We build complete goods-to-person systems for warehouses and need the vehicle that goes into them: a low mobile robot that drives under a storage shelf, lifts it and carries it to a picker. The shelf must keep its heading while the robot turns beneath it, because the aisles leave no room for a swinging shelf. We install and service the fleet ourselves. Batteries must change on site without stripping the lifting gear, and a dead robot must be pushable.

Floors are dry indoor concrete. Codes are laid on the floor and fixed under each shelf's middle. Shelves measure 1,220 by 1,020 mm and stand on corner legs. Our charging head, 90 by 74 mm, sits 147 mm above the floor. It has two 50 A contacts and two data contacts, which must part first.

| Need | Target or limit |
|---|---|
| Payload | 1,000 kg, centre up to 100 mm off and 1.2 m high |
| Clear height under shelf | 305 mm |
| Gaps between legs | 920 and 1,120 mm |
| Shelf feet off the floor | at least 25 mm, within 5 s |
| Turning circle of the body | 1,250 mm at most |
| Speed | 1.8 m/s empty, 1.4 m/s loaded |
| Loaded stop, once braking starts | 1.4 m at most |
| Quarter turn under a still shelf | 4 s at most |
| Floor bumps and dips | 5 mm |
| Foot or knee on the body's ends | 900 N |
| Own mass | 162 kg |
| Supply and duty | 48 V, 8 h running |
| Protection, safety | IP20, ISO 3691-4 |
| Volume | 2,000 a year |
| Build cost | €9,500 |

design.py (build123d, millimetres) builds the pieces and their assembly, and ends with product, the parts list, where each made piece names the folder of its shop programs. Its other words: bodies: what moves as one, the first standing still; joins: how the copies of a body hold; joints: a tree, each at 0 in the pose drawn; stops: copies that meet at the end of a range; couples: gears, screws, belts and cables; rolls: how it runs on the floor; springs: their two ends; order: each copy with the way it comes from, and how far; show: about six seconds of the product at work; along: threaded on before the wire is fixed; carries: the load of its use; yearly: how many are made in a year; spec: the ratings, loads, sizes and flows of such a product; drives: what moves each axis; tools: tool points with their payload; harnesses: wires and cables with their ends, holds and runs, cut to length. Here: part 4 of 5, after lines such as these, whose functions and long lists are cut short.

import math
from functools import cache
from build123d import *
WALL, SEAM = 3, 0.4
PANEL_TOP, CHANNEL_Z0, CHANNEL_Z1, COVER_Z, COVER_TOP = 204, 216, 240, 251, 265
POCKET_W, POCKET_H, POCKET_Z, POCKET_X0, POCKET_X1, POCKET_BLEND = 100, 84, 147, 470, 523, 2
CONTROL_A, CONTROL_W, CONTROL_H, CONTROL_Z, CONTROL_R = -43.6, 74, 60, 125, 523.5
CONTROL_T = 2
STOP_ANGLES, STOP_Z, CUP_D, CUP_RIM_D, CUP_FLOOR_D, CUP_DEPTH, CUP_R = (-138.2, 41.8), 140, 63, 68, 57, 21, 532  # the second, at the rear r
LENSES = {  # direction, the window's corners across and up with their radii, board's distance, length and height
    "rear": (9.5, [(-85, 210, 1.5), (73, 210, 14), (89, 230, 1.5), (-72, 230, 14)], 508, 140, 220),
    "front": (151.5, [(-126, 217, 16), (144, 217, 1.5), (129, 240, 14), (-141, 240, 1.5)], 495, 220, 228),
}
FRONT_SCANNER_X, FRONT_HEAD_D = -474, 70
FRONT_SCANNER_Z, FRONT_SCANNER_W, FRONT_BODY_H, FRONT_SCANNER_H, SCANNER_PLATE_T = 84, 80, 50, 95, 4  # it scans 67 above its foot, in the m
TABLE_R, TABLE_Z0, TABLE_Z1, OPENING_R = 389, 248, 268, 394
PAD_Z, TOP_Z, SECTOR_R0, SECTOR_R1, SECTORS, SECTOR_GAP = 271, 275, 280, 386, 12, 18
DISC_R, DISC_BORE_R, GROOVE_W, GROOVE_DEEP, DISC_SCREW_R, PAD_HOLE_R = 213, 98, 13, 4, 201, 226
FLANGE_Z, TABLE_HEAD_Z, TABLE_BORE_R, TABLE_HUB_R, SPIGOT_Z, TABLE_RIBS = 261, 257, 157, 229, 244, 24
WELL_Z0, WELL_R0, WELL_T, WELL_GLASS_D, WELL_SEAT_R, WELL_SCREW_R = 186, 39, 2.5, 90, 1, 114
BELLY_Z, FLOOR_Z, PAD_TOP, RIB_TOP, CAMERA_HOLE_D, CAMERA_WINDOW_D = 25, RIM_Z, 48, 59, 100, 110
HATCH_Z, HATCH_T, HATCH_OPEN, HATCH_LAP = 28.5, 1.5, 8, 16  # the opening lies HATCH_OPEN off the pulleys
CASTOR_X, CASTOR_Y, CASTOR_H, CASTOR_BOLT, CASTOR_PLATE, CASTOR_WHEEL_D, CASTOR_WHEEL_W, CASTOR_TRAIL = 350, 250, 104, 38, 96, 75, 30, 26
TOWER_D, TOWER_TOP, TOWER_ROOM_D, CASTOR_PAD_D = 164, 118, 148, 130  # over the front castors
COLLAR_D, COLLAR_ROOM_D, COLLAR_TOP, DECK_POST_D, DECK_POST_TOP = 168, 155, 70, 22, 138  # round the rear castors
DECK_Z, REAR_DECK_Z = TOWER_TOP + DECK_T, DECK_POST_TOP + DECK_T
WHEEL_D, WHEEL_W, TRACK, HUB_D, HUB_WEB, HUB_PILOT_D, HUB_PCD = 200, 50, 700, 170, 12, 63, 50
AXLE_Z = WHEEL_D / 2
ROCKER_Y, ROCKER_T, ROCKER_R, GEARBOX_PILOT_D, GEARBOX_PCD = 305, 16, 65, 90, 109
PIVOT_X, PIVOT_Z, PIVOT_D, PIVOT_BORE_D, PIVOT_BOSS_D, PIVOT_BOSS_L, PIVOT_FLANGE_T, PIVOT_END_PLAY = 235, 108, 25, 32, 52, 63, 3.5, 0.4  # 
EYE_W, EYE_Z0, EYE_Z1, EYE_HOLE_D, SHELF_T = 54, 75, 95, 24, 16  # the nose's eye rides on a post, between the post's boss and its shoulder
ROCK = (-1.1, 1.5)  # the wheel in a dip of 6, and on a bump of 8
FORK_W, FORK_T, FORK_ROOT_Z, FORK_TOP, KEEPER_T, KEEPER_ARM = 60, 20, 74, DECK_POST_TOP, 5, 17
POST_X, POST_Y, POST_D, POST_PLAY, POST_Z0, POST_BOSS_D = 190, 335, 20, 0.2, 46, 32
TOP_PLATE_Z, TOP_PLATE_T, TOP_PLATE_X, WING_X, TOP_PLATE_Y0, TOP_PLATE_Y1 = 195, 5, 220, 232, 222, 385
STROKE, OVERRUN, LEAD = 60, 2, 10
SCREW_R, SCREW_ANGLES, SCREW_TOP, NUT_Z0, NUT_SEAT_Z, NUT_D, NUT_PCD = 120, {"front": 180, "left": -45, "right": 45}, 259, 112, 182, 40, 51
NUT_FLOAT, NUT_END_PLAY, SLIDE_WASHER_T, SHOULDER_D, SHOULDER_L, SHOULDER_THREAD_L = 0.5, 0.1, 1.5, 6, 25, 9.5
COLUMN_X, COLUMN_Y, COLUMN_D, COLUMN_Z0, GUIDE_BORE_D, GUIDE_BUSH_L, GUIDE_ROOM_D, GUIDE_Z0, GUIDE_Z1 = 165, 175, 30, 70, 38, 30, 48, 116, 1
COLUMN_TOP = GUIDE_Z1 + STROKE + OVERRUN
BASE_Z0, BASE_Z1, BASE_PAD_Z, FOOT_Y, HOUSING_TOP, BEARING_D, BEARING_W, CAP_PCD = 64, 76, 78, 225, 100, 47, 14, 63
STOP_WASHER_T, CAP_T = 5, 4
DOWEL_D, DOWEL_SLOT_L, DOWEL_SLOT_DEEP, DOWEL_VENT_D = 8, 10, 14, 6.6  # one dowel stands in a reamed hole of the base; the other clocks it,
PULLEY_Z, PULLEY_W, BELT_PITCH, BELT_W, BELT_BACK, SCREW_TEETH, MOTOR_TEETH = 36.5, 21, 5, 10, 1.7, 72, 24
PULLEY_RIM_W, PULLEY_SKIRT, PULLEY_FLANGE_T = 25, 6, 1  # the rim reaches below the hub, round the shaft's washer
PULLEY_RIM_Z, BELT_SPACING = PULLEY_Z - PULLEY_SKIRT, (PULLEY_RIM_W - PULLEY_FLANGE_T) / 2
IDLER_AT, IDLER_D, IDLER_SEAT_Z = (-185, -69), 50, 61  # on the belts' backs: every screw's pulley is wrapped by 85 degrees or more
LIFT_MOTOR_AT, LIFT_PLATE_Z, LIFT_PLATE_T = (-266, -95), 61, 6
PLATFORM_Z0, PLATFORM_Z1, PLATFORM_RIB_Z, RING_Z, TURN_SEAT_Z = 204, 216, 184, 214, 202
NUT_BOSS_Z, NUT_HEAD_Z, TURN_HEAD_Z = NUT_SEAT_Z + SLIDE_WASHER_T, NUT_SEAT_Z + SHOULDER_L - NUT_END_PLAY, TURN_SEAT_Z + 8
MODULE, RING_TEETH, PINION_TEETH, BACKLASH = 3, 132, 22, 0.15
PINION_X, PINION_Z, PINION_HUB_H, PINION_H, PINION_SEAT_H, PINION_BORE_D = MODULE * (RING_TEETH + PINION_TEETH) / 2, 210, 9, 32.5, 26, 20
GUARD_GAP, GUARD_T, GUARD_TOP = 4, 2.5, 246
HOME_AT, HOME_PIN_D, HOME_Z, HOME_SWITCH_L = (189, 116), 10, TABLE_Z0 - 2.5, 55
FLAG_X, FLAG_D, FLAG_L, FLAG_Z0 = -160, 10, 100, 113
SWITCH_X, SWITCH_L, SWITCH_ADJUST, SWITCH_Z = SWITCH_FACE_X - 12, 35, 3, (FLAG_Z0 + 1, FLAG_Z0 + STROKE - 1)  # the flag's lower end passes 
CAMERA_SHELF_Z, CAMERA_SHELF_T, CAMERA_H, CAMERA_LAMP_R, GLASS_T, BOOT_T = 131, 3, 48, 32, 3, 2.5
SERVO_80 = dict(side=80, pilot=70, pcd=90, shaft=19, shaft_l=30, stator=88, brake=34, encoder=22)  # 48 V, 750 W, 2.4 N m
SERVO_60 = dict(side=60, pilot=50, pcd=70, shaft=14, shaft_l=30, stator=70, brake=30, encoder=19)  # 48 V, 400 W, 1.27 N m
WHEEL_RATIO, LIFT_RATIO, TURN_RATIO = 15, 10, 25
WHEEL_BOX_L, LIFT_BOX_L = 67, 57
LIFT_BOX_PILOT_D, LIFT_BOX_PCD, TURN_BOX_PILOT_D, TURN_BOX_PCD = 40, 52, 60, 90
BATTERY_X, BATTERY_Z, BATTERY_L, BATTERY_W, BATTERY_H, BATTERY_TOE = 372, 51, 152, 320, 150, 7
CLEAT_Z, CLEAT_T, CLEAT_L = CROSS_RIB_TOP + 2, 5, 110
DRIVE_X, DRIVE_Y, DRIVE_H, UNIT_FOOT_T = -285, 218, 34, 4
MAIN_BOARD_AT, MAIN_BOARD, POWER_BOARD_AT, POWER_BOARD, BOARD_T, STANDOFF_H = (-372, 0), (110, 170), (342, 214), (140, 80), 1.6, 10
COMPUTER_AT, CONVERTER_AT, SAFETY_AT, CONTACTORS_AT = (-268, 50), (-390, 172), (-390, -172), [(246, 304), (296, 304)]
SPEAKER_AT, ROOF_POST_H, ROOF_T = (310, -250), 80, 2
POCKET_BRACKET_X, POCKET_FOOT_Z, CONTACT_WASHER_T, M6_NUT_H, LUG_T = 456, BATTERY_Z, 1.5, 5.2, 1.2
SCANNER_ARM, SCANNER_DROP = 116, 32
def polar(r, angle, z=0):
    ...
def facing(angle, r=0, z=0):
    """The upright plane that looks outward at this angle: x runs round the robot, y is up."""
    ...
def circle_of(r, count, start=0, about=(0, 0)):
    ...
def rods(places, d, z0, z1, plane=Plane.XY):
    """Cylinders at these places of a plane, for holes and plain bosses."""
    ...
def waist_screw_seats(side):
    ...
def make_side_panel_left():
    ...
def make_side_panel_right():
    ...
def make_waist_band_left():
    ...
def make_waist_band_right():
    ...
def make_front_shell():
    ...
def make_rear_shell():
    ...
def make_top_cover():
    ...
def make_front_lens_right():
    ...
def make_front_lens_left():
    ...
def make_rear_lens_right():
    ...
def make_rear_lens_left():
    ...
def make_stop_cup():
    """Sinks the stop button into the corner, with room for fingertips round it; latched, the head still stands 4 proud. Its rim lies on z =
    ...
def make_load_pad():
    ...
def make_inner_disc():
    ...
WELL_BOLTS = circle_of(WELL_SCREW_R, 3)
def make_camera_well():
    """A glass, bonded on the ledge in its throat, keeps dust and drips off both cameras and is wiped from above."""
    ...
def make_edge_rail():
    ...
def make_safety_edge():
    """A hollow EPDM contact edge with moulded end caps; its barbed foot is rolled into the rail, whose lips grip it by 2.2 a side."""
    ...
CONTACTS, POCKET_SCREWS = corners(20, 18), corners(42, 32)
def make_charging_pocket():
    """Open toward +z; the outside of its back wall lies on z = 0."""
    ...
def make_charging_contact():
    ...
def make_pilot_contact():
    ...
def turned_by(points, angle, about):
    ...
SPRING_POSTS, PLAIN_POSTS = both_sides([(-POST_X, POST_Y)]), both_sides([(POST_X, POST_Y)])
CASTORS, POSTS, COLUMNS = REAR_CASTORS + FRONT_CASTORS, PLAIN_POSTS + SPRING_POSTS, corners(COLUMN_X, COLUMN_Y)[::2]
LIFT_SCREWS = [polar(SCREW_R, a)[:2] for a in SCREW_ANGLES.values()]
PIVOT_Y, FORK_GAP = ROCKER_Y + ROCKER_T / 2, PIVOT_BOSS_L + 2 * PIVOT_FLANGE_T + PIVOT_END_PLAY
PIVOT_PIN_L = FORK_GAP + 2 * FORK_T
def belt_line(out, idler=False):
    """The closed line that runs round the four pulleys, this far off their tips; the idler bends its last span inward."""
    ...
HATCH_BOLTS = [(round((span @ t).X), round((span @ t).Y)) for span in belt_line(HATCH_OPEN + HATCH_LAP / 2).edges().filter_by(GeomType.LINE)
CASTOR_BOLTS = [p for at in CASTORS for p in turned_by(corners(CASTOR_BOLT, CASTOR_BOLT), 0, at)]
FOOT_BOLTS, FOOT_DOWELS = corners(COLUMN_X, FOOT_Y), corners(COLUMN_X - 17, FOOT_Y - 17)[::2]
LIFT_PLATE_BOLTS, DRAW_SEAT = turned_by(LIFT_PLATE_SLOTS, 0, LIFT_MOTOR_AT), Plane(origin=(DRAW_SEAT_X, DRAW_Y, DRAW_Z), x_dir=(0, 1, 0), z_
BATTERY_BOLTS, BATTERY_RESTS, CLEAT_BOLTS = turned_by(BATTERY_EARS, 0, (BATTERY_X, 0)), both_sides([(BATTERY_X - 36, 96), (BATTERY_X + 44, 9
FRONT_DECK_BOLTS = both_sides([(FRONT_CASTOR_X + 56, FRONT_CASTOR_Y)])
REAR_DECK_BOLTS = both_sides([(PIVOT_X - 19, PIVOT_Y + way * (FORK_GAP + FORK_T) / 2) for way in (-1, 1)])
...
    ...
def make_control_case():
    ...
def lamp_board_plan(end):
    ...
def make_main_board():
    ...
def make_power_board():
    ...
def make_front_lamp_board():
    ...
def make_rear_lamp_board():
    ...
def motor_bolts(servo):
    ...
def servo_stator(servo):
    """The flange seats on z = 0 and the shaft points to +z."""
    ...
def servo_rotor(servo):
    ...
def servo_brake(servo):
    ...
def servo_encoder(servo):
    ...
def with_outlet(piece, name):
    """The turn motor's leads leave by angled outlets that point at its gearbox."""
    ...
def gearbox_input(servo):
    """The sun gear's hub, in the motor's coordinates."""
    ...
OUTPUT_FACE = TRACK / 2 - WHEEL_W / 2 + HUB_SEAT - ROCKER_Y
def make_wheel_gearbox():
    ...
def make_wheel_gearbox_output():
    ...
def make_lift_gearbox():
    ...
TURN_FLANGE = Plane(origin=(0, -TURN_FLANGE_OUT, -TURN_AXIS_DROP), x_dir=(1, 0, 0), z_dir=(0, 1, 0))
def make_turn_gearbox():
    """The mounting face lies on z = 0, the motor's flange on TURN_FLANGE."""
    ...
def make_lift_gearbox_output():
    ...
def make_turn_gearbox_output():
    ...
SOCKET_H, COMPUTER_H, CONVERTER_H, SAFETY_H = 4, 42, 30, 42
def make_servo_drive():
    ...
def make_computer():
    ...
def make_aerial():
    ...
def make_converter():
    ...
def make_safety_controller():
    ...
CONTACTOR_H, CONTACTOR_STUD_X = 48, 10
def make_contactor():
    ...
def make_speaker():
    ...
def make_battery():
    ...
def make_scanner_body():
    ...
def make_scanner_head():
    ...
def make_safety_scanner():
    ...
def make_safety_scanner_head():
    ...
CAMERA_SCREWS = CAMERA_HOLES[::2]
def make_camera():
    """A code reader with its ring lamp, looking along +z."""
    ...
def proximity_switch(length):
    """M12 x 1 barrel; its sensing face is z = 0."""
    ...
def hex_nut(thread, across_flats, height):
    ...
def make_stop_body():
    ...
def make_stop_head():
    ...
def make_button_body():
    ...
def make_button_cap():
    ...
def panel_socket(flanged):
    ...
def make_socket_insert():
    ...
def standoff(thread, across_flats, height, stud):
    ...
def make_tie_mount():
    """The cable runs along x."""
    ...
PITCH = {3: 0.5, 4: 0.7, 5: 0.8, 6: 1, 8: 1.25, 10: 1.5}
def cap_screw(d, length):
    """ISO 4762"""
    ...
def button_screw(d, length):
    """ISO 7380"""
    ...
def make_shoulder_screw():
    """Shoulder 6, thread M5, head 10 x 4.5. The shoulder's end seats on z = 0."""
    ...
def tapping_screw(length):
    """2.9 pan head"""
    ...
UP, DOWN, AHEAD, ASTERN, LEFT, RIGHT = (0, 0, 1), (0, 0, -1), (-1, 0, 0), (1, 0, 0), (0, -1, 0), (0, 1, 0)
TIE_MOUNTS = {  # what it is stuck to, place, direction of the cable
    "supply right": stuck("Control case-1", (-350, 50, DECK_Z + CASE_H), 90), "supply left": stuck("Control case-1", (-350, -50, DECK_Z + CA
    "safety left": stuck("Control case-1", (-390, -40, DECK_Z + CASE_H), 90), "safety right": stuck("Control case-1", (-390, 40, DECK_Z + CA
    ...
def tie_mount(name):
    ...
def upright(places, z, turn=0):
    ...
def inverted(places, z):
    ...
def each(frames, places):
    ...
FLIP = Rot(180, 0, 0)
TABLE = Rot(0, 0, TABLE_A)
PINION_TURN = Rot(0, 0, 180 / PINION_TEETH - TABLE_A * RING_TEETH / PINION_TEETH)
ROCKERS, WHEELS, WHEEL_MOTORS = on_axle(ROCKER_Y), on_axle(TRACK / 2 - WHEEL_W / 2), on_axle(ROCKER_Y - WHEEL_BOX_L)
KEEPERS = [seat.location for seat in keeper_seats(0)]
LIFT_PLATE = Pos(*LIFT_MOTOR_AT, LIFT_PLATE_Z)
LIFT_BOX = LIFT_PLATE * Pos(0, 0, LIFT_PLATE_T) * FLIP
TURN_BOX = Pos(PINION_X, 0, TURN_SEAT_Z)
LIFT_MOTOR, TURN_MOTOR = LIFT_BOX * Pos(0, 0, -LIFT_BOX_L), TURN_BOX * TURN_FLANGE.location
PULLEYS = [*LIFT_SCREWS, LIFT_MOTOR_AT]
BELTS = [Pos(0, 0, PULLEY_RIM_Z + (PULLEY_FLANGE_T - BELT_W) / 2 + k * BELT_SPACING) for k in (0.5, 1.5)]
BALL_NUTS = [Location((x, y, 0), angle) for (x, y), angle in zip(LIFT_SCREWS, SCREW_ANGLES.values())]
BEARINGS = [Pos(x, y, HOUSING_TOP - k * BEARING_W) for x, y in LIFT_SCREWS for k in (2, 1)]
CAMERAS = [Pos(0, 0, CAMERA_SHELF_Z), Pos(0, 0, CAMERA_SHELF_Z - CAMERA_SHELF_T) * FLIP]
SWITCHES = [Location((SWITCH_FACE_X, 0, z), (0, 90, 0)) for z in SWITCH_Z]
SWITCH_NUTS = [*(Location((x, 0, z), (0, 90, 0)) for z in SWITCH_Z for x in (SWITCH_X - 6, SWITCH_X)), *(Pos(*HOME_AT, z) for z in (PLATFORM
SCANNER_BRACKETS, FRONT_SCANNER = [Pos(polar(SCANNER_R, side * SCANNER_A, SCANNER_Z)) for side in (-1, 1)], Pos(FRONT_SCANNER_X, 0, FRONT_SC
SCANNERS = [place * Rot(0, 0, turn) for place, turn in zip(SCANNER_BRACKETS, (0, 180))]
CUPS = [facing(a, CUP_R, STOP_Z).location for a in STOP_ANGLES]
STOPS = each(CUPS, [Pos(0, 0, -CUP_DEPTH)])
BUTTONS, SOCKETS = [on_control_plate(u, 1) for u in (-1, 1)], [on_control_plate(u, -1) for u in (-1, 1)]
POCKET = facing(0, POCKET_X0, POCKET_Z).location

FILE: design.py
LAMPS = {end: [facing(side * angle, r - BOARD_T, z).location for side in (-1, 1)] for end, (angle, _, r, _, z) in LENSES.items()}
TOP_PLATE_TOP, BOARD_Z, POWER_BOARD_Z = TOP_PLATE_Z + TOP_PLATE_T, DECK_Z + STANDOFF_H, REAR_DECK_Z + STANDOFF_H
ROOF_Z = POWER_BOARD_Z + BOARD_T + ROOF_POST_H
FRONT_POST_H, REAR_POST_H, POST_STUD_L = BEARER_Z - DECK_Z, BEARER_Z - REAR_DECK_Z, 15
CONTACTOR_STUDS = [(x + way * CONTACTOR_STUD_X, y) for x, y in CONTACTORS_AT for way in (-1, 1)]


def at(places, piece):
    return [place * piece for place in places]


if __name__ == "__main__":
    assembly = Compound(children=[
        Location() * make_chassis(),  # Chassis-1
        *at(upright(CASTORS, 0), make_castor_plate()),  # Castor plate
        *at(upright(CASTORS, 0), make_castor_fork()),  # Castor fork
        *at(each(upright(CASTORS, 0), [Location((CASTOR_TRAIL, 0, CASTOR_WHEEL_D / 2), (90, 0, 0))]), make_castor_wheels()),  # Castor wheels
        *at(inverted(CASTOR_BOLTS, CASTOR_H - 5), cap_screw(8, 16)),  # Castor screw
        *at(upright(PLAIN_POSTS, POST_Z0), make_top_plate_post()),  # Top plate post
        *at(upright(SPRING_POSTS, POST_Z0), make_spring_post()),  # Spring post
        *at(upright(SPRING_POSTS, EYE_Z1), make_rocker_spring()),  # Rocker spring
        *at(inverted(POSTS, POST_Z0 - 10), cap_screw(10, 30)),  # Post screw
        *at([Rot(0, 0, 180), Location()], make_top_plate()),  # Top plate
        *at(upright(POSTS, TOP_PLATE_TOP), button_screw(10, 30)),  # Top plate screw
        ROCKERS[0] * make_rocker_left(),  # Rocker left-1
        ROCKERS[1] * make_rocker_right(),  # Rocker right-1
        *at(each(KEEPERS, [Pos(0, 0, (way * PIVOT_BOSS_L - PIVOT_PIN_L) / 2) * turn for way, turn in ((1, Location()), (-1, FLIP))]), flanged_bush(PIVOT_D, PIVOT_BORE_D, 25, 39, PIVOT_FLANGE_T)),  # Pivot bush
        *at(each(KEEPERS, [Pos(0, 0, -PIVOT_PIN_L)]), make_pivot_pin()),  # Pivot pin
        *at(KEEPERS, make_pivot_keeper()),  # Pivot keeper
        *at(each(KEEPERS, [Pos(0, 0, KEEPER_T)]), button_screw(10, 20)),  # Pivot pin screw
        *at([seat.offset(KEEPER_T).location for seat in keeper_seats(KEEPER_ARM)], cap_screw(6, 16)),  # Keeper screw
        *at(ROCKERS, make_wheel_gearbox()),  # Wheel gearbox
        *at(ROCKERS, make_wheel_gearbox_output()),  # Wheel gearbox output
        *at(WHEEL_MOTORS, gearbox_input(SERVO_80)),  # Wheel gearbox input
        *at(each(ROCKERS, inverted(GEARBOX_BOLTS, -8)), cap_screw(6, 20)),  # Wheel gearbox screw
        *at(WHEEL_MOTORS, servo_stator(SERVO_80)),  # Wheel motor stator
        *at(WHEEL_MOTORS, servo_rotor(SERVO_80)),  # Wheel motor rotor
        *at(each(WHEEL_MOTORS, [Pos(0, 0, -SERVO_80["stator"])]), servo_brake(SERVO_80)),  # Wheel motor brake
        *at(each(WHEEL_MOTORS, [Pos(0, 0, -SERVO_80["stator"] - SERVO_80["brake"])]), servo_encoder(SERVO_80)),  # Wheel motor encoder
        *at(each(WHEEL_MOTORS, inverted(motor_bolts(SERVO_80), -8)) + each([LIFT_MOTOR, TURN_MOTOR], inverted(motor_bolts(SERVO_60), -8)), cap_screw(5, 16)),  # Motor screw
        *at(WHEELS, make_wheel_hub()),  # Wheel hub
        *at(WHEELS, make_tyre()),  # Tyre
        *at(each(WHEELS, upright(HUB_BOLTS, HUB_WEB)), cap_screw(6, 20)),  # Wheel screw
        Location() * make_lift_base(),  # Lift base-1
        *at(upright(FOOT_DOWELS, PAD_TOP - 12), rods([(0, 0)], DOWEL_D, 0, 24)[0]),  # Dowel
        *at(upright(FOOT_BOLTS, BASE_PAD_Z), cap_screw(10, 50)),  # Lift base screw
        *at(BEARINGS, tube(33.6, BEARING_D, BEARING_W)),  # Screw bearing outer ring
        *at(BEARINGS, tube(20, 33.5, BEARING_W)),  # Screw bearing inner ring
        *at(upright(LIFT_SCREWS, HOUSING_TOP), make_bearing_cap()),  # Bearing cap
        *at(upright(CAP_BOLTS, HOUSING_TOP + CAP_T), button_screw(5, 12)),  # Bearing cap screw
        *at(upright(LIFT_SCREWS, 0), make_ball_screw()),  # Ball screw
        *at(BALL_NUTS, make_ball_nut()),  # Ball nut
        *at(each(BALL_NUTS, [Pos(0, 0, NUT_SEAT_Z)]), make_slide_washer()),  # Slide washer
        *at(upright(LIFT_SCREWS, HOUSING_TOP - 2 * BEARING_W), make_lock_nut()),  # Lock nut
        *at(upright(LIFT_SCREWS, PULLEY_Z), pulley(SCREW_TEETH, True)),  # Screw pulley
        Pos(*LIFT_MOTOR_AT, PULLEY_Z) * pulley(MOTOR_TEETH, False),  # Motor pulley-1
        *at(upright(PULLEYS, PULLEY_MIDDLE), parallel_key(5, 16, PULLEY_BORE_D)),  # Pulley key
        *at(inverted(PULLEYS, PULLEY_Z) + upright([(PINION_X, 0)], PINION_Z + PINION_SEAT_H), tube(8.4, 24, 2)),  # Shaft washer
        *at(inverted(PULLEYS, PULLEY_Z - 2) + upright([(PINION_X, 0)], PINION_Z + PINION_SEAT_H + 2), button_screw(8, 16)),  # Shaft screw
        *at(BELTS, make_lift_belt()),  # Lift belt
        Pos(*IDLER_AT) * make_idler_stud(),  # Idler stud-1
        Pos(*IDLER_AT, PULLEY_RIM_Z + 0.5) * tube(17.1, IDLER_D, PULLEY_RIM_W - 1),  # Idler roller-1
        LIFT_PLATE * make_lift_motor_plate(),  # Lift motor plate-1
        DRAW_SEAT.location * cap_screw(6, 45),  # Draw screw-1
        LIFT_PLATE * DRAW_TAB_FACE.location * hex_nut(6, 10, M6_NUT_H),  # Draw nut-1
        *at(upright(LIFT_PLATE_BOLTS, LIFT_PLATE_Z + LIFT_PLATE_T), tube(8.4, 16, 1.6)),  # Motor plate washer
        *at(upright(LIFT_PLATE_BOLTS, LIFT_PLATE_Z + LIFT_PLATE_T + 1.6), cap_screw(8, 20)),  # Motor plate screw
        Pos(0, 0, HATCH_Z - HATCH_T) * make_belt_hatch(),  # Belt hatch-1
        Pos(0, 0, HATCH_Z) * rods([(0, 0)], CAMERA_WINDOW_D, 0, GLASS_T)[0],  # Camera window-1
        Location() * make_camera_boot(),  # Camera boot-1
        *at(inverted(HATCH_BOLTS, HATCH_Z - HATCH_T), button_screw(4, 10)),  # Hatch screw
        LIFT_BOX * make_lift_gearbox(),  # Lift gearbox-1
        LIFT_BOX * make_lift_gearbox_output(),  # Lift gearbox output-1
        LIFT_MOTOR * gearbox_input(SERVO_60),  # Lift gearbox input-1
        *at(inverted(circle_of(LIFT_BOX_PCD / 2, 4, 45, LIFT_MOTOR_AT), LIFT_PLATE_Z), button_screw(5, 16)),  # Lift gearbox screw
        LIFT_MOTOR * servo_stator(SERVO_60),  # Lift motor stator-1
        LIFT_MOTOR * servo_rotor(SERVO_60),  # Lift motor rotor-1
        LIFT_MOTOR * Pos(0, 0, -SERVO_60["stator"]) * servo_brake(SERVO_60),  # Lift motor brake-1
        LIFT_MOTOR * Pos(0, 0, -SERVO_60["stator"] - SERVO_60["brake"]) * servo_encoder(SERVO_60),  # Lift motor encoder-1
        *at(upright(COLUMNS, COLUMN_Z0), make_guide_column()),  # Guide column
        *at(inverted(COLUMNS, COLUMN_Z0 - 11), cap_screw(10, 30)),  # Column screw
        *at(upright(COLUMNS, COLUMN_TOP), make_stop_washer()),  # Stop washer
        *at(upright(COLUMNS, COLUMN_TOP + STOP_WASHER_T), button_screw(10, 20)),  # Stop washer screw
        Location() * make_lift_platform(),  # Lift platform-1
        *at(inverted(COLUMNS, GUIDE_Z0), flanged_bush(COLUMN_D, GUIDE_BORE_D, GUIDE_BUSH_L, 46, 4)),  # Guide bush
        *at(upright(NUT_BOLTS, NUT_SEAT_Z), make_shoulder_screw()),  # Ball nut screw
        Pos(FLAG_X, 0, FLAG_Z0) * rods([(0, 0)], FLAG_D, 0, FLAG_L)[0],  # Lift flag-1
        Location() * make_slewing_inner_ring(),  # Slewing inner ring-1
        TABLE * make_slewing_outer_ring(),  # Slewing outer ring-1
        *at(upright(RING_BOLTS, RING_Z + 19), cap_screw(8, 35)),  # Slewing ring screw
        TURN_BOX * make_turn_gearbox(),  # Turn gearbox-1
        TURN_BOX * PINION_TURN * make_turn_gearbox_output(),  # Turn gearbox output-1
        TURN_MOTOR * gearbox_input(SERVO_60),  # Turn gearbox input-1
        *at(upright(TURN_BOX_BOLTS, TURN_HEAD_Z), cap_screw(6, 20)),  # Turn gearbox screw
        TURN_MOTOR * with_outlet(servo_stator(SERVO_60), "stator"),  # Turn motor stator-1
        TURN_MOTOR * servo_rotor(SERVO_60),  # Turn motor rotor-1
        TURN_MOTOR * Pos(0, 0, -SERVO_60["stator"]) * servo_brake(SERVO_60),  # Turn motor brake-1
        TURN_MOTOR * Pos(0, 0, -SERVO_60["stator"] - SERVO_60["brake"]) * with_outlet(servo_encoder(SERVO_60), "encoder"),  # Turn motor encoder-1
        Pos(PINION_X, 0, PINION_Z) * PINION_TURN * make_pinion(),  # Pinion-1
        Pos(PINION_X, 0, PINION_Z + PINION_SEAT_H / 2) * PINION_TURN * parallel_key(6, 20, PINION_BORE_D),  # Pinion key-1
        Location() * make_gear_guard(),  # Gear guard-1
        *at(upright(GUARD_BOLTS, PLATFORM_Z1 + GUARD_T), button_screw(4, 10)),  # Guard screw
        Location() * make_camera_well(),  # Camera well-1
        Pos(0, 0, WELL_Z0 + WELL_T) * rods([(0, 0)], WELL_GLASS_D, 0, GLASS_T)[0],  # Well window-1
        *at(upright(WELL_BOLTS, RING_Z + WELL_T), button_screw(4, 10)),  # Well screw
        TABLE * make_turntable(),  # Turntable-1
        TABLE * Pos(*HOME_FLAG, TABLE_Z0 - 1) * rods([(0, 0)], HOME_PIN_D, 0, 16)[0],  # Home pin-1
        *at(each([TABLE], upright(TABLE_BOLTS, TABLE_HEAD_Z)), cap_screw(8, 25)),  # Table screw
        TABLE * make_load_pad(),  # Load pad-1
        TABLE * make_inner_disc(),  # Inner disc-1
        *at(each([TABLE], upright(circle_of(DISC_SCREW_R, 6), PAD_Z - GROOVE_DEEP)), button_screw(4, 16)),  # Disc screw
        Rot(0, 0, 90) * make_camera_bracket(),  # Camera bracket-1
        *at(CAMERAS, make_camera()),  # Camera
        *at(each(CAMERAS, upright(CAMERA_SCREWS, UNIT_FOOT_T)), button_screw(4, 8)),  # Camera screw
        Location() * make_switch_bracket(),  # Switch bracket-1
        *at(upright(CAMERA_FEET, HOUSING_TOP + CAMERA_SHELF_T) + upright(SWITCH_FEET, BASE_PAD_Z + 2), button_screw(5, 12)),  # Bracket screw
        *at(SWITCHES, proximity_switch(SWITCH_L)),  # Proximity switch
        Pos(*HOME_AT, HOME_Z) * proximity_switch(HOME_SWITCH_L),  # Home switch-1
        *at(SWITCH_NUTS, hex_nut(12, 17, 4)),  # Switch nut
        Pos(0, 0, TOWER_TOP) * make_front_deck(),  # Front deck-1
        Pos(0, 0, DECK_POST_TOP) * make_power_deck(),  # Power deck-1
        Pos(0, 0, DECK_POST_TOP) * make_speaker_deck(),  # Speaker deck-1
        *at(upright(FRONT_DECK_BOLTS, DECK_Z) + upright(REAR_DECK_BOLTS, REAR_DECK_Z), cap_screw(6, 16)),  # Deck screw
        *at(upright(FRONT_BEARER_POSTS, DECK_Z), standoff(6, 10, FRONT_POST_H, POST_STUD_L)),  # Front bearer post
        *at(upright(OUTER_BEARER_POSTS + REAR_BEARER_POSTS, REAR_DECK_Z), standoff(6, 10, REAR_POST_H, POST_STUD_L)),  # Rear bearer post
        *at(inverted(OUTER_BEARER_POSTS, DECK_POST_TOP), hex_nut(6, 10, M6_NUT_H)),  # Bearer post nut
        *at([Location((0, 0, BEARER_Z), end) for end in (180, 0)], make_cover_bearer()),  # Cover bearer
        *at(upright(FRONT_BEARER_POSTS + OUTER_BEARER_POSTS + REAR_BEARER_POSTS, COVER_Z), button_screw(6, 16)),  # Bearer screw
        *at(upright(DRIVES_AT, DECK_Z), make_servo_drive()),  # Servo drive
        Pos(*COMPUTER_AT, DECK_Z) * make_computer(),  # Computer-1
        *at(upright(turned_by([(-18, -46), (-18, 46)], 0, COMPUTER_AT), DECK_Z + COMPUTER_H), make_aerial()),  # Aerial
        Pos(*CONVERTER_AT, DECK_Z) * make_converter(),  # Converter-1
        Pos(*SAFETY_AT, DECK_Z) * make_safety_controller(),  # Safety controller-1
        *at(upright(CONTACTORS_AT, REAR_DECK_Z), make_contactor()),  # Contactor
        *at([Pos(x, y, REAR_DECK_Z + CONTACTOR_H + lugs * LUG_T) for (x, y), lugs in zip(CONTACTOR_STUDS, (1, 1, 2, 1))], hex_nut(5, 8, 4.7)),  # Contactor nut
        Pos(*SPEAKER_AT, REAR_DECK_Z) * make_speaker(),  # Speaker-1

        *at(upright(FRONT_UNIT_BOLTS, DECK_Z + UNIT_FOOT_T) + upright(CONTACTOR_BOLTS + SPEAKER_BOLTS, REAR_DECK_Z + UNIT_FOOT_T), cap_screw(4, 8)),  # Unit screw
        *at(upright(MAIN_POSTS, DECK_Z) + upright(POWER_POSTS, REAR_DECK_Z), standoff(3, 5.5, STANDOFF_H, 4.5)),  # Board standoff
        Pos(*MAIN_BOARD_AT, BOARD_Z) * make_main_board(),  # Main board-1
        Pos(*POWER_BOARD_AT, POWER_BOARD_Z) * make_power_board(),  # Power board-1
        *at(upright(MAIN_POSTS, BOARD_Z + BOARD_T) + upright(POWER_POSTS[4:], POWER_BOARD_Z + BOARD_T), button_screw(3, 6)),  # Board screw
        *at(upright(POWER_POSTS[:4], POWER_BOARD_Z + BOARD_T), standoff(3, 5.5, ROOF_POST_H, 6)),  # Roof standoff
        Pos(0, 0, ROOF_Z) * make_power_roof(),  # Power roof-1
        *at(upright(POWER_POSTS[:4], ROOF_Z + ROOF_T), button_screw(3, 6)),  # Roof screw
        Location((*MAIN_BOARD_AT, DECK_Z), 90) * make_control_case(),  # Control case-1
        *at(upright(CASE_BOLTS, DECK_Z + 1.5), button_screw(4, 6)),  # Case screw
        Pos(0, 0, CLEAT_Z) * make_battery_cleat(),  # Battery cleat-1
        *at(upright(CLEAT_BOLTS, CLEAT_Z + CLEAT_T), button_screw(6, 16)),  # Cleat screw
        Pos(BATTERY_X, 0, BATTERY_Z) * make_battery(),  # Battery-1
        *at(upright(BATTERY_BOLTS, BATTERY_Z + 4), cap_screw(8, 16)),  # Battery screw
        *at(SCANNER_BRACKETS, make_scanner_bracket()),  # Scanner bracket
        *at(each(SCANNER_BRACKETS, upright(SCANNER_FEET, SCANNER_DROP + 3)), button_screw(5, 8)),  # Scanner bracket screw
        *at(SCANNERS, make_scanner_body()),  # Scanner
        *at(SCANNERS, make_scanner_head()),  # Scanner head
        *at(each(SCANNER_BRACKETS, inverted(SCANNER_SCREWS, -3)), button_screw(3, 8)),  # Scanner screw
        Pos(FRONT_SCANNER_X, 0, SCANNER_PLATE_Z) * make_scanner_plate(),  # Scanner plate-1
        *at(upright(SCANNER_PLATE_BOLTS, FRONT_SCANNER_Z), cap_screw(6, 16)),  # Scanner plate screw
        FRONT_SCANNER * make_safety_scanner(),  # Safety scanner-1
        FRONT_SCANNER * make_safety_scanner_head(),  # Safety scanner head-1
        *at(each([FRONT_SCANNER], inverted(FRONT_SCANNER_SCREWS, -SCANNER_PLATE_T)), button_screw(5, 12)),  # Safety scanner screw
        Location() * make_pocket_bracket(),  # Pocket bracket-1
        *at(upright(POCKET_BOLTS, POCKET_FOOT_Z + 3), cap_screw(6, 16)),  # Pocket bracket screw
        POCKET * make_charging_pocket(),  # Charging pocket-1
        *at(each([POCKET], inverted(POCKET_SCREWS, POCKET_BRACKET_X - 3 - POCKET_X0)), tapping_screw(9.5)),  # Pocket screw
        *at(each([POCKET], upright(CONTACTS[:2], WALL)), make_charging_contact()),  # Charging contact
        *at(each([POCKET], upright(CONTACTS[2:], WALL)), make_pilot_contact()),  # Pilot contact
        *at(each([POCKET], inverted(CONTACTS, 0)), tube(6.4, 14, CONTACT_WASHER_T)),  # Contact washer
        *at(each([POCKET], inverted(CONTACTS, -CONTACT_WASHER_T)), hex_nut(6, 10, M6_NUT_H)),  # Contact nut
        *at(each([POCKET], inverted(CONTACTS, -CONTACT_WASHER_T - M6_NUT_H - LUG_T)), hex_nut(6, 10, M6_NUT_H)),  # Lug nut
        Location(polar(CONTROL_R, CONTROL_A), CONTROL_A) * make_control_plate(),  # Control plate-1
        *at(upright(CONTROL_BOLTS, CONTROL_BOSS_TOP + CONTROL_T), button_screw(4, 10)),  # Control plate screw
        *at(BUTTONS, make_button_body()),  # Button
        BUTTONS[0] * make_button_cap(),  # Reset cap-1
        BUTTONS[1] * make_button_cap(),  # Power cap-1
        *at(each(BUTTONS, inverted([(0, 0)], -CONTROL_T)), hex_nut(19, 22, 3)),  # Button nut
        SOCKETS[0] * panel_socket(True),  # Service socket-1
        SOCKETS[0] * make_socket_insert(),  # Service insert-1
        SOCKETS[1] * panel_socket(False),  # Pendant socket-1
        SOCKETS[1] * make_socket_insert(),  # Pendant insert-1
        *at(each(SOCKETS, inverted([(0, 0)], -CONTROL_T)), hex_nut(14, 17, 3)),  # Socket nut
        *at([Rot(0, 0, 180), Location()], make_edge_rail()),  # Edge rail
        *at([seat.location for seat in RAIL_SEATS], button_screw(4, 10)),  # Rail screw
        *at([Rot(0, 0, 180), Location()], make_safety_edge()),  # Safety edge
        *at([seat.location for _, seat in TIE_MOUNTS.values()], make_tie_mount()),  # Tie mount
        Location() * make_front_shell(),  # Front shell-1
        Location() * make_rear_shell(),  # Rear shell-1
        Location() * make_front_lens_left(),  # Front lens left-1
        Location() * make_front_lens_right(),  # Front lens right-1
        Location() * make_rear_lens_left(),  # Rear lens left-1
        Location() * make_rear_lens_right(),  # Rear lens right-1
        *at(LAMPS["front"], make_front_lamp_board()),  # Front lamp board
        *at(LAMPS["rear"], make_rear_lamp_board()),  # Rear lamp board
        *at([p for end in ("front", "rear") for p in each(LAMPS[end], inverted(lamp_board_plan(end)[1], 0))], tapping_screw(9.5)),  # Lamp screw
        Location() * make_side_panel_left(),  # Side panel left-1
        Location() * make_side_panel_right(),  # Side panel right-1
        *at(CUPS, make_stop_cup()),  # Stop cup
        *at(STOPS, make_stop_body()),  # Stop button
        *at(STOPS, make_stop_head()),  # Stop head
        *at(each(STOPS, inverted([(0, 0)], -2)), hex_nut(22, 27, 5)),  # Stop nut
        *at([seat.location for seat in COVER_SEATS], button_screw(5, 12)),  # Cover screw
        Location() * make_waist_band_left(),  # Waist band left-1
        Location() * make_waist_band_right(),  # Waist band right-1
        *at([seat.location for side in (-1, 1) for seat in waist_screw_seats(side)], button_screw(5, 12)),  # Waist screw
        Location() * make_top_cover(),  # Top cover-1
    ])


# ======== Product

def made(name, material, finish, **more):
    return {name: {"folder": name.lower().replace(" ", "_"), "material": material, "finish": finish, **more}}


def unit(bought, parts):
    """The pieces of one bought unit, each as (material, finish, grams) and its threads, if any."""
    return {name: {"bought": bought, "material": p[0], "finish": p[1], "grams": p[2], **({"threads": p[3]} if p[3:] else {})} for name, p in parts.items()}


def threads(places, d, z0, z1, pitch=None, male=False, plane=Plane.XY):
    return [{"male": male, "d": d, "pitch": pitch or PITCH[d], "from": list(plane.from_local_coords((x, y, z0))), "to": list(plane.from_local_coords((x, y, z1)))} for x, y in places]


def servo_unit(name, bought, grams):
    looks = {"stator": ("aluminium", "#2b2d31 paint"), "rotor": ("steel", "bright steel"), "encoder": ("pa6", "black plastic"), "brake": ("steel", "#4a4d52 paint")}
    return unit(bought, {f"{name} motor {part}": (*look, g) for (part, look), g in zip(looks.items(), grams)})


def gearbox_unit(name, bought, servo, flange, grams, face_threads, output_threads):
    return unit(bought, {f"{name} gearbox": ("steel", "grey steel", grams[0], threads(motor_bolts(servo), 5, 0, 11, plane=flange) + face_threads),
                         f"{name} gearbox output": ("steel", "bright steel", grams[1], output_threads), f"{name} gearbox input": ("steel", "bright steel", grams[2])})


def copies(name, first, last=None):
    """Copies 1 to first, or first to last."""
    return [f"{name}-{k}" for k in (range(first, last + 1) if last else range(1, first + 1))]


def nth(k, *names):
    return [f"{name}-{k}" for name in names]


def share(name, k, count):
    """The k-th set of count copies."""
    return copies(name, count * (k - 1) + 1, count * k)


def put(what, way=None, travel=60):
    step = {"put": [what] if isinstance(what, str) else what}
    return {**step, "from": list(way), "travel": travel} if way else step


def aside(name, steps, way, travel):
    return [{"group": name, "steps": steps}, put("@" + name, way, travel)]


CENTRE = [(0, 0)]
SILVER, GREY, BLACK, BLUE = "#c9cbce paint", "#aeb1b5 paint", "#1b1a1c plastic", "#4668ff plastic"
SIDES = ((1, "left", -1), (2, "right", 1))
SCREWS = {  # machine screws come with a polyamide locking patch, DIN 267-28
    "ISO4762 M4x8": ["Unit screw"], "ISO4762 M5x16": ["Motor screw"], "ISO4762 M6x16": ["Deck screw", "Pocket bracket screw", "Keeper screw", "Scanner plate screw"],
    "ISO4762 M6x20": ["Wheel gearbox screw", "Wheel screw", "Turn gearbox screw"], "ISO4762 M6x45": ["Draw screw"], "ISO4762 M8x16": ["Castor screw", "Battery screw"],
    "ISO4762 M8x20": ["Motor plate screw"], "ISO4762 M8x25": ["Table screw"], "ISO4762 M8x35": ["Slewing ring screw"], "ISO4762 M10x30": ["Post screw", "Column screw"],
    "ISO4762 M10x50": ["Lift base screw"], "ISO7380 M3x6": ["Board screw", "Roof screw"], "ISO7380 M3x8": ["Scanner screw"], "ISO7380 M4x6": ["Case screw"], "ISO7380 M4x8": ["Camera screw"],
    "ISO7380 M4x10": ["Well screw", "Control plate screw", "Rail screw", "Hatch screw", "Guard screw"], "ISO7380 M5x8": ["Scanner bracket screw"],
    "ISO7380 M5x12": ["Bearing cap screw", "Bracket screw", "Waist screw", "Safety scanner screw"], "ISO7380 M5x16": ["Lift gearbox screw"], "ISO7380 M6x16": ["Cleat screw", "Bearer screw"], "ISO7380 M8x16": ["Shaft screw"],
    "ISO7380 M10x20": ["Stop washer screw", "Pivot pin screw"], "ISO7380 M10x30": ["Top plate screw"], "ISO2338 10x100": ["Lift flag"],
    "TAPPING 2.9x9.5": ["Lamp screw", "Pocket screw"], "ISO2338 8x24": ["Dowel"], "ISO2338 10x16": ["Home pin"], "ISO4032 M6": ["Contact nut", "Lug nut", "Draw nut", "Bearer post nut"],
    "ISO4032 M5": ["Contactor nut"], "ISO7089 M8": ["Motor plate washer"],
}

PIECES = {
    **made("Chassis", "aluminium A356", SILVER), **made("Lift base", "ductile iron", "dark grey paint"), **made("Lift platform", "aluminium A356", "cast aluminium"),
    **made("Turntable", "aluminium A356", "black paint"), **made("Rocker left", "ductile iron", "dark grey paint"), **made("Wheel hub", "ductile iron", "blackened steel"),
    **made("Tyre", "rubber NBR", "#d4a017 rubber"), **made("Pivot pin", "hardened shaft steel", "ground steel"), **made("Guide column", "hardened shaft steel", "ground steel"),
    **made("Rocker right", "ductile iron", "dark grey paint"), **made("Pinion", "alloy steel 42CrMo4", "blackened steel"),
    **made("Top plate", "mild steel S235", "zinc steel"), **made("Bearing cap", "mild steel S235", "zinc steel"), **made("Stop washer", "structural steel S355", "zinc steel"),
    **made("Lift motor plate", "mild steel S235", "zinc steel"), **made("Scanner bracket", "mild steel S235", "zinc steel"), **made("Camera bracket", "mild steel S235", "zinc steel"),
    **made("Switch bracket", "mild steel S235", "zinc steel"), **made("Pocket bracket", "mild steel S235", "zinc steel"), **made("Control plate", "stainless steel 304", "stainless steel"),
    **made("Control case", "aluminium 5052-H32", "aluminium"), **made("Front deck", "aluminium 5052-H32", "aluminium"), **made("Power deck", "aluminium 5052-H32", "aluminium"),
    **made("Edge rail", "aluminium 6063-T6", "aluminium"), **made("Charging contact", "brass C360", "silver"),
    **made("Top cover", "ABS", SILVER), **made("Side panel left", "ABS", GREY), **made("Side panel right", "ABS", GREY), **made("Waist band left", "ABS", BLACK), **made("Waist band right", "ABS", BLACK),
    **made("Front shell", "ABS V0", BLACK), **made("Rear shell", "ABS V0", BLACK), **made("Stop cup", "ABS", BLACK), **made("Charging pocket", "PBT-GF30 V0", BLACK),
    **made("Front lens left", "PC", BLUE), **made("Front lens right", "PC", BLUE), **made("Rear lens left", "PC", BLUE), **made("Rear lens right", "PC", BLUE),
    **made("Load pad", "rubber NBR", "#4a4745 rubber"), **made("Inner disc", "aluminium A356", "#6c717b paint"), **made("Camera well", "ABS", BLACK),
    **made("Main board", "FR4", "green"), **made("Power board", "FR4", "green"), **made("Front lamp board", "FR4", "white"), **made("Rear lamp board", "FR4", "white"),
    **made("Belt hatch", "mild steel S235", "zinc steel"), **made("Gear guard", "PA6-GF30", BLACK), **made("Top plate post", "free-cutting steel 11SMnPb30", "zinc steel"),
    **made("Pivot keeper", "mild steel S235", "zinc steel"), **made("Battery cleat", "mild steel S235", "zinc steel"), **made("Speaker deck", "aluminium 5052-H32", "aluminium"),
    **made("Power roof", "PC V0", "clear"), **made("Pilot contact", "brass C360", "silver"), **made("Spring post", "free-cutting steel 11SMnPb30", "zinc steel"),
    **made("Rocker spring", "spring steel", "black paint"), **made("Slide washer", "stainless steel 304", "dark grey paint"), **made("Camera boot", "rubber NBR", "black rubber"),
    **made("Cover bearer", "aluminium 5052-H32", "aluminium"), **made("Scanner plate", "mild steel S235", "zinc steel"),
    **{name: {"bought": size} for size, names in SCREWS.items() for name in names},
    "Cover screw": {"bought": "ISO7380 M5x12", "finish": "stainless steel"}, "Disc screw": {"bought": "ISO7380 M4x16", "finish": "stainless steel"},
    **servo_unit("Wheel", "brushless servo motor 80 mm, 48 V 750 W, 2.4 N m, 3000 rpm, with 24 V spring brake of 3.2 N m and encoder", (1750, 700, 130, 620)),
    **servo_unit("Lift", "brushless servo motor 60 mm, 48 V 400 W, 1.27 N m, 3000 rpm, with 24 V spring brake of 1.5 N m and encoder", (850, 330, 70, 380)),
    **servo_unit("Turn", "brushless servo motor 60 mm, 48 V 400 W, 1.27 N m, 3000 rpm, with 24 V spring brake of 1.5 N m and encoder", (850, 330, 70, 380)),
    **gearbox_unit("Wheel", "planetary wheel gearbox 90, 15:1, 110 N m, 4100 N radial, IP65", SERVO_80, Plane.XY.offset(-WHEEL_BOX_L), (1900, 1200, 110), [], threads(HUB_BOLTS, 6, OUTPUT_FACE, OUTPUT_FACE - 14)),
    **gearbox_unit("Lift", "planetary gearbox 60, 10:1, 15 N m", SERVO_60, Plane.XY.offset(-LIFT_BOX_L), (600, 220, 90), threads(circle_of(LIFT_BOX_PCD / 2, 4, 45), 5, 0, -12), threads(CENTRE, 8, 30, 12)),
    **gearbox_unit("Turn", "right-angle planetary gearbox 80, 25:1, 110 N m", SERVO_60, TURN_FLANGE, (2750, 760, 90), threads(circle_of(TURN_BOX_PCD / 2, 4, 45), 6, 0, -14), threads(CENTRE, 8, 33.5, 15.5)),
    **unit("ball screw and nut 25 x 10, thread 153 long, 29 kN, wipers, ends machined and flange tapped to order", {
        "Ball screw": ("bearing steel", "bright steel", 715, threads(CENTRE, 20, PULLEY_Z + PULLEY_W, 74, 1, True) + threads(CENTRE, 8, PULLEY_Z + 0.5, PULLEY_Z + 18)),
        "Ball nut": ("bearing steel", "grey steel", 610, threads(NUT_HOLES, 5, NUT_SEAT_Z, NUT_SEAT_Z - 12))}),
    **unit("socket shoulder screw 6 x 25, M5, 12.9", {"Ball nut screw": ("steel", "blackened steel", 9, threads(CENTRE, 5, 0, -SHOULDER_THREAD_L, male=True))}),
    **unit("angular contact ball bearing 7204, 20 x 47 x 14, sealed", {"Screw bearing outer ring": ("bearing steel", "ground steel", 65), "Screw bearing inner ring": ("bearing steel", "ground steel", 45)}),
    **unit("slotted bearing lock nut M20x1 with nylon insert", {"Lock nut": ("steel", "blackened steel", 35, threads(CENTRE, 20, 0, -10, 1))}),
    **unit("four-point slewing bearing 280 x 402 x 34, 132 outside teeth module 3, sealed", {
        "Slewing inner ring": ("bearing steel", "grey steel", 5300), "Slewing outer ring": ("bearing steel", "grey steel", 7400, threads(TABLE_BOLTS, 8, TABLE_Z0, TABLE_Z0 - 20))}),
    **unit("twin-wheel swivel castor 75, polyurethane, plate 96 x 96, wheels 30 wide, 500 kg", {
        "Castor plate": ("steel", "zinc steel", 620), "Castor fork": ("steel", "zinc steel", 600), "Castor wheels": ("polyurethane", BLACK, 680)}),
    **unit("flanged sintered bush 25 x 32 x 25, flange 39 x 3.5", {"Pivot bush": ("sintered bronze", "bronze", 60)}),
    **unit("flanged sintered bush 30 x 38 x 30", {"Guide bush": ("sintered bronze", "bronze", 101)}),
    **unit("smooth belt idler 50 x 24 with sealed ball bearings, on a stud M10", {
        "Idler stud": ("steel", "blackened steel", 68, threads(CENTRE, 10, IDLER_SEAT_Z, BASE_Z1, male=True)), "Idler roller": ("steel", "bright steel", 240)}),
    **unit("timing pulley HTD 5M, 72 teeth, for two 10 mm belts, bore 16, keyway", {"Screw pulley": ("aluminium", "aluminium", 345)}),
    **unit("timing pulley HTD 5M, 24 teeth, 26 wide, bore 16, keyway", {"Motor pulley": ("steel", "blackened steel", 140)}),
    **unit(f"timing belt HTD 5M, polyurethane with steel cords, {BELT_W} wide, endless, {round(belt_line(0.57, True).length / BELT_PITCH) * BELT_PITCH} long", {"Lift belt": ("rubber", "black rubber", 57)}),
    **unit("parallel key DIN 6885 A 5 x 5 x 16", {"Pulley key": ("steel C45", "bright steel", 3)}),
    **unit("parallel key DIN 6885 A 6 x 6 x 20", {"Pinion key": ("steel C45", "bright steel", 5)}),
    **unit("large washer ISO 7093 M8", {"Shaft washer": ("steel", "zinc steel", 6)}),
    **unit("conical spring washer DIN 6796 M6, 6.4 x 14 x 1.5", {"Contact washer": ("spring steel", "zinc steel", 1.4)}),
    **unit("lithium-ion battery 48 V 40 Ah, metal case, with BMS, protection, fuse, thermistors, CAN, wake input, switched output and charge port", {"Battery": ("steel", "#26364f paint", 16000)}),
    **unit("dual servo drive 48 V, 2 x 20 A (60 A peak), CAN, STO, encoder outputs, brake outputs with a supply of their own, brake chopper", {"Servo drive": ("aluminium", "#24262a paint", 650)}),
    **unit("fanless navigation computer 24 V 15 W, with two WLAN aerials", {"Computer": ("aluminium", "#55595f paint", 520), "Aerial": ("tpe", "black plastic", 8)}),
    **unit("DC/DC converter 48 V to 24 V, 150 W, with output diode", {"Converter": ("aluminium", "aluminium", 300)}),
    **unit("safety controller 24 V, PL d, with speed monitor, scanner bus, timed safe outputs and contactor feedback", {"Safety controller": ("pc", "#e3b712 plastic", 280)}),
    **unit("sealed DC contactor 100 A, 24 V coil with suppressor, mirror contact", {"Contactor": ("pa6", "black plastic", 190, threads([(-CONTACTOR_STUD_X, 0), (CONTACTOR_STUD_X, 0)], 5, CONTACTOR_H, CONTACTOR_H + 9, male=True))}),
    **unit("self-adhesive cable tie mount 19 x 19", {"Tie mount": ("pa6", "white plastic", 1)}),
    **unit("boxed speaker 70 mm, 8 ohm 2 W", {"Speaker": ("abs", "black plastic", 110)}),
    **unit("safety laser scanner 270 degrees, 80 x 80 x 95, PL d, two OSSD outputs, switched fields, 24 V 6 W", {
        "Safety scanner": ("aluminium", "#e3b712 paint", 680, threads(FRONT_SCANNER_SCREWS, 5, 0, 10)), "Safety scanner head": ("pc", "#120d0d plastic", 120)}),
    **unit("obstacle lidar 270 degrees, 52 x 69, not safety rated, two zone outputs, switched fields, 24 V 3 W", {
        "Scanner": ("aluminium", "#24262a paint", 130, threads(SCANNER_SCREWS, 3, 0, 7)), "Scanner head": ("pc", "#120d0d plastic", 30)}),
    **unit("code-reading camera with ring lamp, Ethernet with PoE, 4 W", {"Camera": ("aluminium", "#24262a paint", 190)}),
    **unit("toughened glass disc 110 x 3, anti-reflection coated", {"Camera window": ("glass", "clear", 71)}),
    **unit("toughened glass disc 90 x 3, anti-reflection coated", {"Well window": ("glass", "clear", 48)}),
    **unit("short flush inductive proximity switch M12x1, 4 mm, 24 V NPN", {"Proximity switch": ("brass", "nickel", 25, threads(CENTRE, 12, 3 - SWITCH_L, -4, 1, True))}),
    **unit("flush inductive proximity switch M12x1, 4 mm, 24 V NPN, M8 plug", {"Home switch": ("brass", "nickel", 25, threads(CENTRE, 12, 3 - HOME_SWITCH_L, -4, 1, True))}),
    **unit("panel nut M12x1", {"Switch nut": ("brass", "nickel", 4, threads(CENTRE, 12, 0, 4, 1))}),
    **unit("emergency stop button 22 mm, one-piece body, 40 mm head, twist release, 2 NC on a 4-pole socket", {
        "Stop button": ("pa6", "yellow plastic", 30, threads(CENTRE, 22, -13, -0.5, 1.5, True)), "Stop head": ("pa6", "red plastic", 14)}),
    **unit("panel nut M22x1.5", {"Stop nut": ("pa6", "grey plastic", 4, threads(CENTRE, 22, 0, 5, 1.5))}),
    **unit("short-body vandal-proof button 19 mm, momentary, two poles, 2 A", {
        "Button": ("stainless steel 304", "stainless steel", 20, threads(CENTRE, 19, 0, -14, 1, True)), "Reset cap": ("stainless steel 304", "stainless steel", 4), "Power cap": ("pc", "#a9bcf0 plastic", 2)}),
    **unit("panel nut M19x1", {"Button nut": ("brass", "nickel", 4, threads(CENTRE, 19, 0, 3, 1))}),
    **unit("flanged panel socket 14 mm, 4 pins", {"Service socket": ("brass", "chrome", 14, threads(CENTRE, 14, 0, -12, 1, True)), "Service insert": ("pa6", "black plastic", 2)}),
    **unit("push-pull panel socket 14 mm, 4 pins", {"Pendant socket": ("brass", "chrome", 11, threads(CENTRE, 14, 0, -12, 1, True)), "Pendant insert": ("pa6", "#c8922a plastic", 2)}),
    **unit("panel nut M14x1", {"Socket nut": ("brass", "nickel", 3, threads(CENTRE, 14, 0, 3, 1))}),
    **unit("safety contact edge, EPDM, 900 long with end caps, 8k2", {"Safety edge": ("rubber EPDM", "#2a2827 rubber", 200)}),
    **unit("male-female hexagon standoff M3 x 10", {"Board standoff": ("brass", "brass", 2, threads(CENTRE, 3, 0, -4.5, male=True) + threads(CENTRE, 3, STANDOFF_H, STANDOFF_H - 6.6))}),
    **unit("male-female hexagon standoff M3 x 80", {"Roof standoff": ("brass", "nickel", 19, threads(CENTRE, 3, 0, -6, male=True) + threads(CENTRE, 3, ROOF_POST_H, ROOF_POST_H - 6.6))}),
    **{name: {"bought": f"male-female hexagon standoff M6 x {height}", "material": "steel", "finish": "zinc steel", "grams": grams,
              "threads": threads(CENTRE, 6, 0, -POST_STUD_L, male=True) + threads(CENTRE, 6, height, height - 13.2)}
       for name, height, grams in (("Front bearer post", FRONT_POST_H, 82), ("Rear bearer post", REAR_POST_H, 68))},
}

BODIES = {
    "chassis": ["Chassis-1"],
    "platform": [*nth(1, "Lift platform", "Slewing inner ring", "Turn gearbox", "Turn motor stator", "Turn motor brake", "Turn motor encoder", "Camera well", "Well window", "Gear guard", "Home switch", "Lift flag"),
                 *copies("Guide bush", 2), *copies("Ball nut", 3), *copies("Slide washer", 3), *copies("Ball nut screw", len(NUT_BOLTS)), *copies("Slewing ring screw", 12), *copies("Turn gearbox screw", 4), *share("Motor screw", 4, 4),
                 *copies("Well screw", len(WELL_BOLTS)), *copies("Guard screw", 5), *copies("Switch nut", 5, 6), tie_mount("turn")],
    "table": [*nth(1, "Turntable", "Slewing outer ring", "Load pad", "Inner disc", "Home pin"), *copies("Table screw", 12), *copies("Disc screw", 6)],
    "pinion": [*nth(1, "Pinion", "Pinion key", "Turn gearbox output"), *nth(5, "Shaft washer", "Shaft screw")],
    "turn rotor": nth(1, "Turn motor rotor", "Turn gearbox input"),
    "lift pulley": [*nth(1, "Motor pulley", "Lift gearbox output"), *nth(4, "Pulley key", "Shaft washer", "Shaft screw")],
    "idler": ["Idler roller-1"],
    "lift rotor": nth(1, "Lift motor rotor", "Lift gearbox input"),
}
JOINTS = [
    {"name": "lift", "type": "slide", "on": "chassis", "moves": "platform", "at": [0, 0, NUT_SEAT_Z], "axis": UP, "range": [-OVERRUN, STROKE + OVERRUN]},  # from stop to stop; it works from 0 to STROKE
    {"name": "turntable", "type": "hinge", "on": "platform", "moves": "table", "at": [0, 0, RING_Z + 17], "axis": UP},
    {"name": "pinion", "type": "hinge", "on": "platform", "moves": "pinion", "at": [PINION_X, 0, TURN_SEAT_Z], "axis": UP},
    {"name": "turn rotor", "type": "hinge", "on": "platform", "moves": "turn rotor", "at": list(TURN_MOTOR.position), "axis": RIGHT, "holds_by": ["Turn motor brake-1", "Turn motor rotor-1"]},
    {"name": "idler", "type": "hinge", "on": "chassis", "moves": "idler", "at": [*IDLER_AT, PULLEY_MIDDLE], "axis": UP},
    {"name": "lift pulley", "type": "hinge", "on": "chassis", "moves": "lift pulley", "at": [*LIFT_MOTOR_AT, LIFT_PLATE_Z + LIFT_PLATE_T], "axis": UP},
    {"name": "lift rotor", "type": "hinge", "on": "chassis", "moves": "lift rotor", "at": list(LIFT_MOTOR.position), "axis": UP, "holds_by": ["Lift motor brake-1", "Lift motor rotor-1"]},
]
COUPLES = [
    {"follows": "pinion", "drive": "turntable", "ratio": -RING_TEETH / PINION_TEETH, "between": ["Pinion-1", "Slewing outer ring-1"]},
    {"follows": "turn rotor", "drive": "pinion", "ratio": TURN_RATIO, "between": ["Turn gearbox input-1", "Turn gearbox output-1"], "unit": True},
    {"follows": "left screw", "drive": "lift", "ratio": -360 / LEAD, "between": ["Ball screw-2", "Ball nut-2"], "unit": True},
    *({"follows": name, "drive": "left screw", "between": [wheel, "Screw pulley-2"], "belt": f"Lift belt-{k}"}  # both belts lie on all four pulleys
      for name, wheel, k in (("front screw", "Screw pulley-1", 1), ("right screw", "Screw pulley-3", 2), ("lift pulley", "Motor pulley-1", 2))),
    {"follows": "idler", "drive": "left screw", "between": ["Idler roller-1", "Screw pulley-2"], "belt": "Lift belt-1", "crossed": True},
    {"follows": "lift rotor", "drive": "lift pulley", "ratio": LIFT_RATIO, "between": ["Lift gearbox input-1", "Lift gearbox output-1"], "unit": True},
]
END_STOPS = [{"joint": "lift", "at": -OVERRUN, "between": ["Guide bush-1", "Lift base-1"]}, {"joint": "lift", "at": STROKE + OVERRUN, "between": ["Lift platform-1", "Stop washer-1"]}]
DRIVES = [  # motor torque x ratio x efficiency
    # The lift's current is limited: to 500 N of belt pull without end, and to the gearbox's 15 N m at the peak
    {"joint": "lift", "by": ["Lift motor stator-1", "Lift motor rotor-1"], "rated": 16000, "peak": 23000, "speed": 16, "brake": True},
    {"joint": "turntable", "by": ["Turn motor stator-1", "Turn motor rotor-1"], "rated": 160, "peak": 480, "speed": 120, "brake": True},
]
JOINS = [
    *([bush, "Lift platform-1", "press"] for bush in copies("Guide bush", 2)), *([pin, "Chassis-1", "press"] for pin in copies("Dowel", 2)),
    ["Service insert-1", "Service socket-1", "press"], ["Pendant insert-1", "Pendant socket-1", "press"], ["Home pin-1", "Turntable-1", "press"], ["Lift flag-1", "Lift platform-1", "press"],
    ["Load pad-1", "Turntable-1", "glue"], ["Camera window-1", "Belt hatch-1", "glue"], ["Camera boot-1", "Camera window-1", "glue"], ["Well window-1", "Camera well-1", "glue"],
    *([f"{name} motor rotor-1", f"{name} gearbox input-1", "press"] for name in ("Lift", "Turn")),
    *([f"{end} lens {side}-1", f"{end} shell-1", "glue"] for end in ("Front", "Rear") for side in ("left", "right")),
    *([f"Tie mount-{k}", base, "glue"] for k, (base, _) in enumerate(TIE_MOUNTS.values(), 1)),
]
SPRINGS = []

for k, side, way in SIDES:
    rocker = f"{side} rocker"
    axle = {"type": "hinge", "on": rocker, "axis": RIGHT}
    BODIES[rocker] = [f"Rocker {side}-1", *nth(k, "Wheel gearbox", "Wheel motor stator", "Wheel motor brake", "Wheel motor encoder", "Castor plate"),
                      *share("Pivot bush", k, 2), *share("Wheel gearbox screw", k, 8), *share("Motor screw", k, 4), *share("Castor screw", k, 4)]
    BODIES[f"{side} wheel"] = [*nth(k, "Wheel hub", "Tyre", "Wheel gearbox output"), *share("Wheel screw", k, 8)]
    BODIES[f"{side} rotor"] = nth(k, "Wheel motor rotor", "Wheel gearbox input")
    JOINTS += [{"name": rocker, "type": "hinge", "on": "chassis", "moves": rocker, "at": [PIVOT_X, way * PIVOT_Y, PIVOT_Z], "axis": RIGHT, "range": ROCK},
               {"name": f"{side} wheel", "moves": f"{side} wheel", "at": [0, way * TRACK / 2, AXLE_Z], **axle},
               {"name": f"{side} rotor", "moves": f"{side} rotor", "at": [0, way * (ROCKER_Y - WHEEL_BOX_L), AXLE_Z], **axle}]
    COUPLES.append({"follows": f"{side} rotor", "drive": f"{side} wheel", "ratio": WHEEL_RATIO, "between": nth(k, "Wheel gearbox input", "Wheel gearbox output"), "unit": True})
    END_STOPS += [{"joint": rocker, "at": angle, "between": [f"Rocker {side}-1", stop]} for angle, stop in zip(ROCK, ("Chassis-1", f"Spring post-{k}"))]
    SPRINGS.append({"copy": f"Rocker spring-{k}", "from": [rocker, [-POST_X, way * POST_Y, EYE_Z1]], "to": ["chassis", [-POST_X, way * POST_Y, TOP_PLATE_Z]]})
    # It starts at 0.55 m/s2 and stops on a ramp of 1.1, in 1.2 m from 1.6 m/s: at a friction of 0.5 the tyres hold that with 1000 kg 100 forward and 1.2 m high
    DRIVES.append({"joint": f"{side} wheel", "by": nth(k, "Wheel motor stator", "Wheel motor rotor"), "rated": 34, "peak": 100, "speed": 1200, "brake": True})
    JOINS += [[*nth(k, "Tyre", "Wheel hub"), "overmould"], [*nth(k, "Wheel motor rotor", "Wheel gearbox input"), "press"], [*nth(k, "Safety edge", "Edge rail"), "snap"],
              [f"Stop cup-{k}", f"Side panel {side}-1", "glue"], *([bush, f"Rocker {side}-1", "press"] for bush in share("Pivot bush", k, 2))]

for k, (name, place) in enumerate(zip(SCREW_ANGLES, LIFT_SCREWS), 1):
    BODIES[f"{name} screw"] = [*nth(k, "Ball screw", "Lock nut", "Screw pulley", "Pulley key", "Shaft washer", "Shaft screw"), *share("Screw bearing inner ring", k, 2)]
    JOINTS.append({"name": f"{name} screw", "type": "hinge", "on": "chassis", "moves": f"{name} screw", "at": [*place, HOUSING_TOP - BEARING_W], "axis": UP})

for k, end in ((1, "front"), (2, "rear")):
    BODIES[f"{end} stop"] = [f"Stop head-{k}"]
    JOINTS.append({"name": f"{end} stop", "type": "slide", "on": "chassis", "moves": f"{end} stop", "at": list(STOPS[k - 1].position), "axis": polar(-1, STOP_ANGLES[k - 1]), "range": [0, 4]})

for place, name in zip(BUTTONS, ("Reset", "Power")):
    BODIES[f"{name.lower()} button"] = [f"{name} cap-1"]
    JOINTS.append({"name": f"{name.lower()} button", "type": "slide", "on": "chassis", "moves": f"{name.lower()} button", "at": list(place.position), "axis": polar(-1, CONTROL_A), "range": [0, 2]})

for k, ((x, y), body) in enumerate(zip(CASTORS, ("left rocker", "right rocker", "chassis", "chassis")), 1):
    BODIES[f"castor {k}"], BODIES[f"castor wheels {k}"] = [f"Castor fork-{k}"], [f"Castor wheels-{k}"]
    JOINTS += [{"name": f"castor {k}", "type": "hinge", "on": body, "moves": f"castor {k}", "at": [x, y, CASTOR_H - 18], "axis": UP},
               {"name": f"castor wheels {k}", "type": "hinge", "on": f"castor {k}", "moves": f"castor wheels {k}", "at": [x + CASTOR_TRAIL, y, CASTOR_WHEEL_D / 2], "axis": [0, 1, 0]}]


def castor_steps(k):
    """The fork is swivelled aside for the key."""
    screws = share("Castor screw", k, 4)
    return [put(nth(k, "Castor plate", "Castor fork", "Castor wheels"), DOWN, 110),
            *({"put": pair, "path": [[0, 0, -16.5], [0, way * 9, 0], [0, 0, -110]]} for pair, way in ((screws[:2], 1), (screws[2:], -1)))]

def drive_unit_steps(k, side, way):
    out, inboard, bushes = (0, way, 0), (0, -way, 0), share("Pivot bush", k, 2)
    # The tyre is moulded round its hub
    return [{"group": f"{side} wheel", "steps": [put(f"Wheel hub-{k}"), {"put": [f"Tyre-{k}"], "in_place": "poured"}]}, *aside(f"{side} drive unit", [
        put(f"Rocker {side}-1"), put(bushes[0], out), put(bushes[1], inboard), *castor_steps(k),
        put(nth(k, "Wheel gearbox", "Wheel gearbox output", "Wheel gearbox input"), inboard, 80), put(share("Wheel gearbox screw", k, 8), inboard),
        put(nth(k, "Wheel motor stator", "Wheel motor rotor", "Wheel motor brake", "Wheel motor encoder"), inboard), put(share("Motor screw", k, 4), inboard, 170),
        put(f"@{side} wheel", out), put(share("Wheel screw", k, 8), out)], UP, 260),
        put(f"Pivot pin-{k}", out, 170), put(f"Pivot keeper-{k}", UP, 80), put(nth(k, "Pivot pin screw", "Keeper screw"), out),
        put(f"Rocker spring-{k}", UP, 110), put(f"Spring post-{k}", UP, 160), put(f"Post screw-{k + 2}", DOWN)]


def shaft_end_steps(k, wheel):
    return [put(f"Pulley key-{k}", ASTERN, 12), put(wheel, DOWN), put(f"Shaft washer-{k}", DOWN), put(f"Shaft screw-{k}", DOWN)]
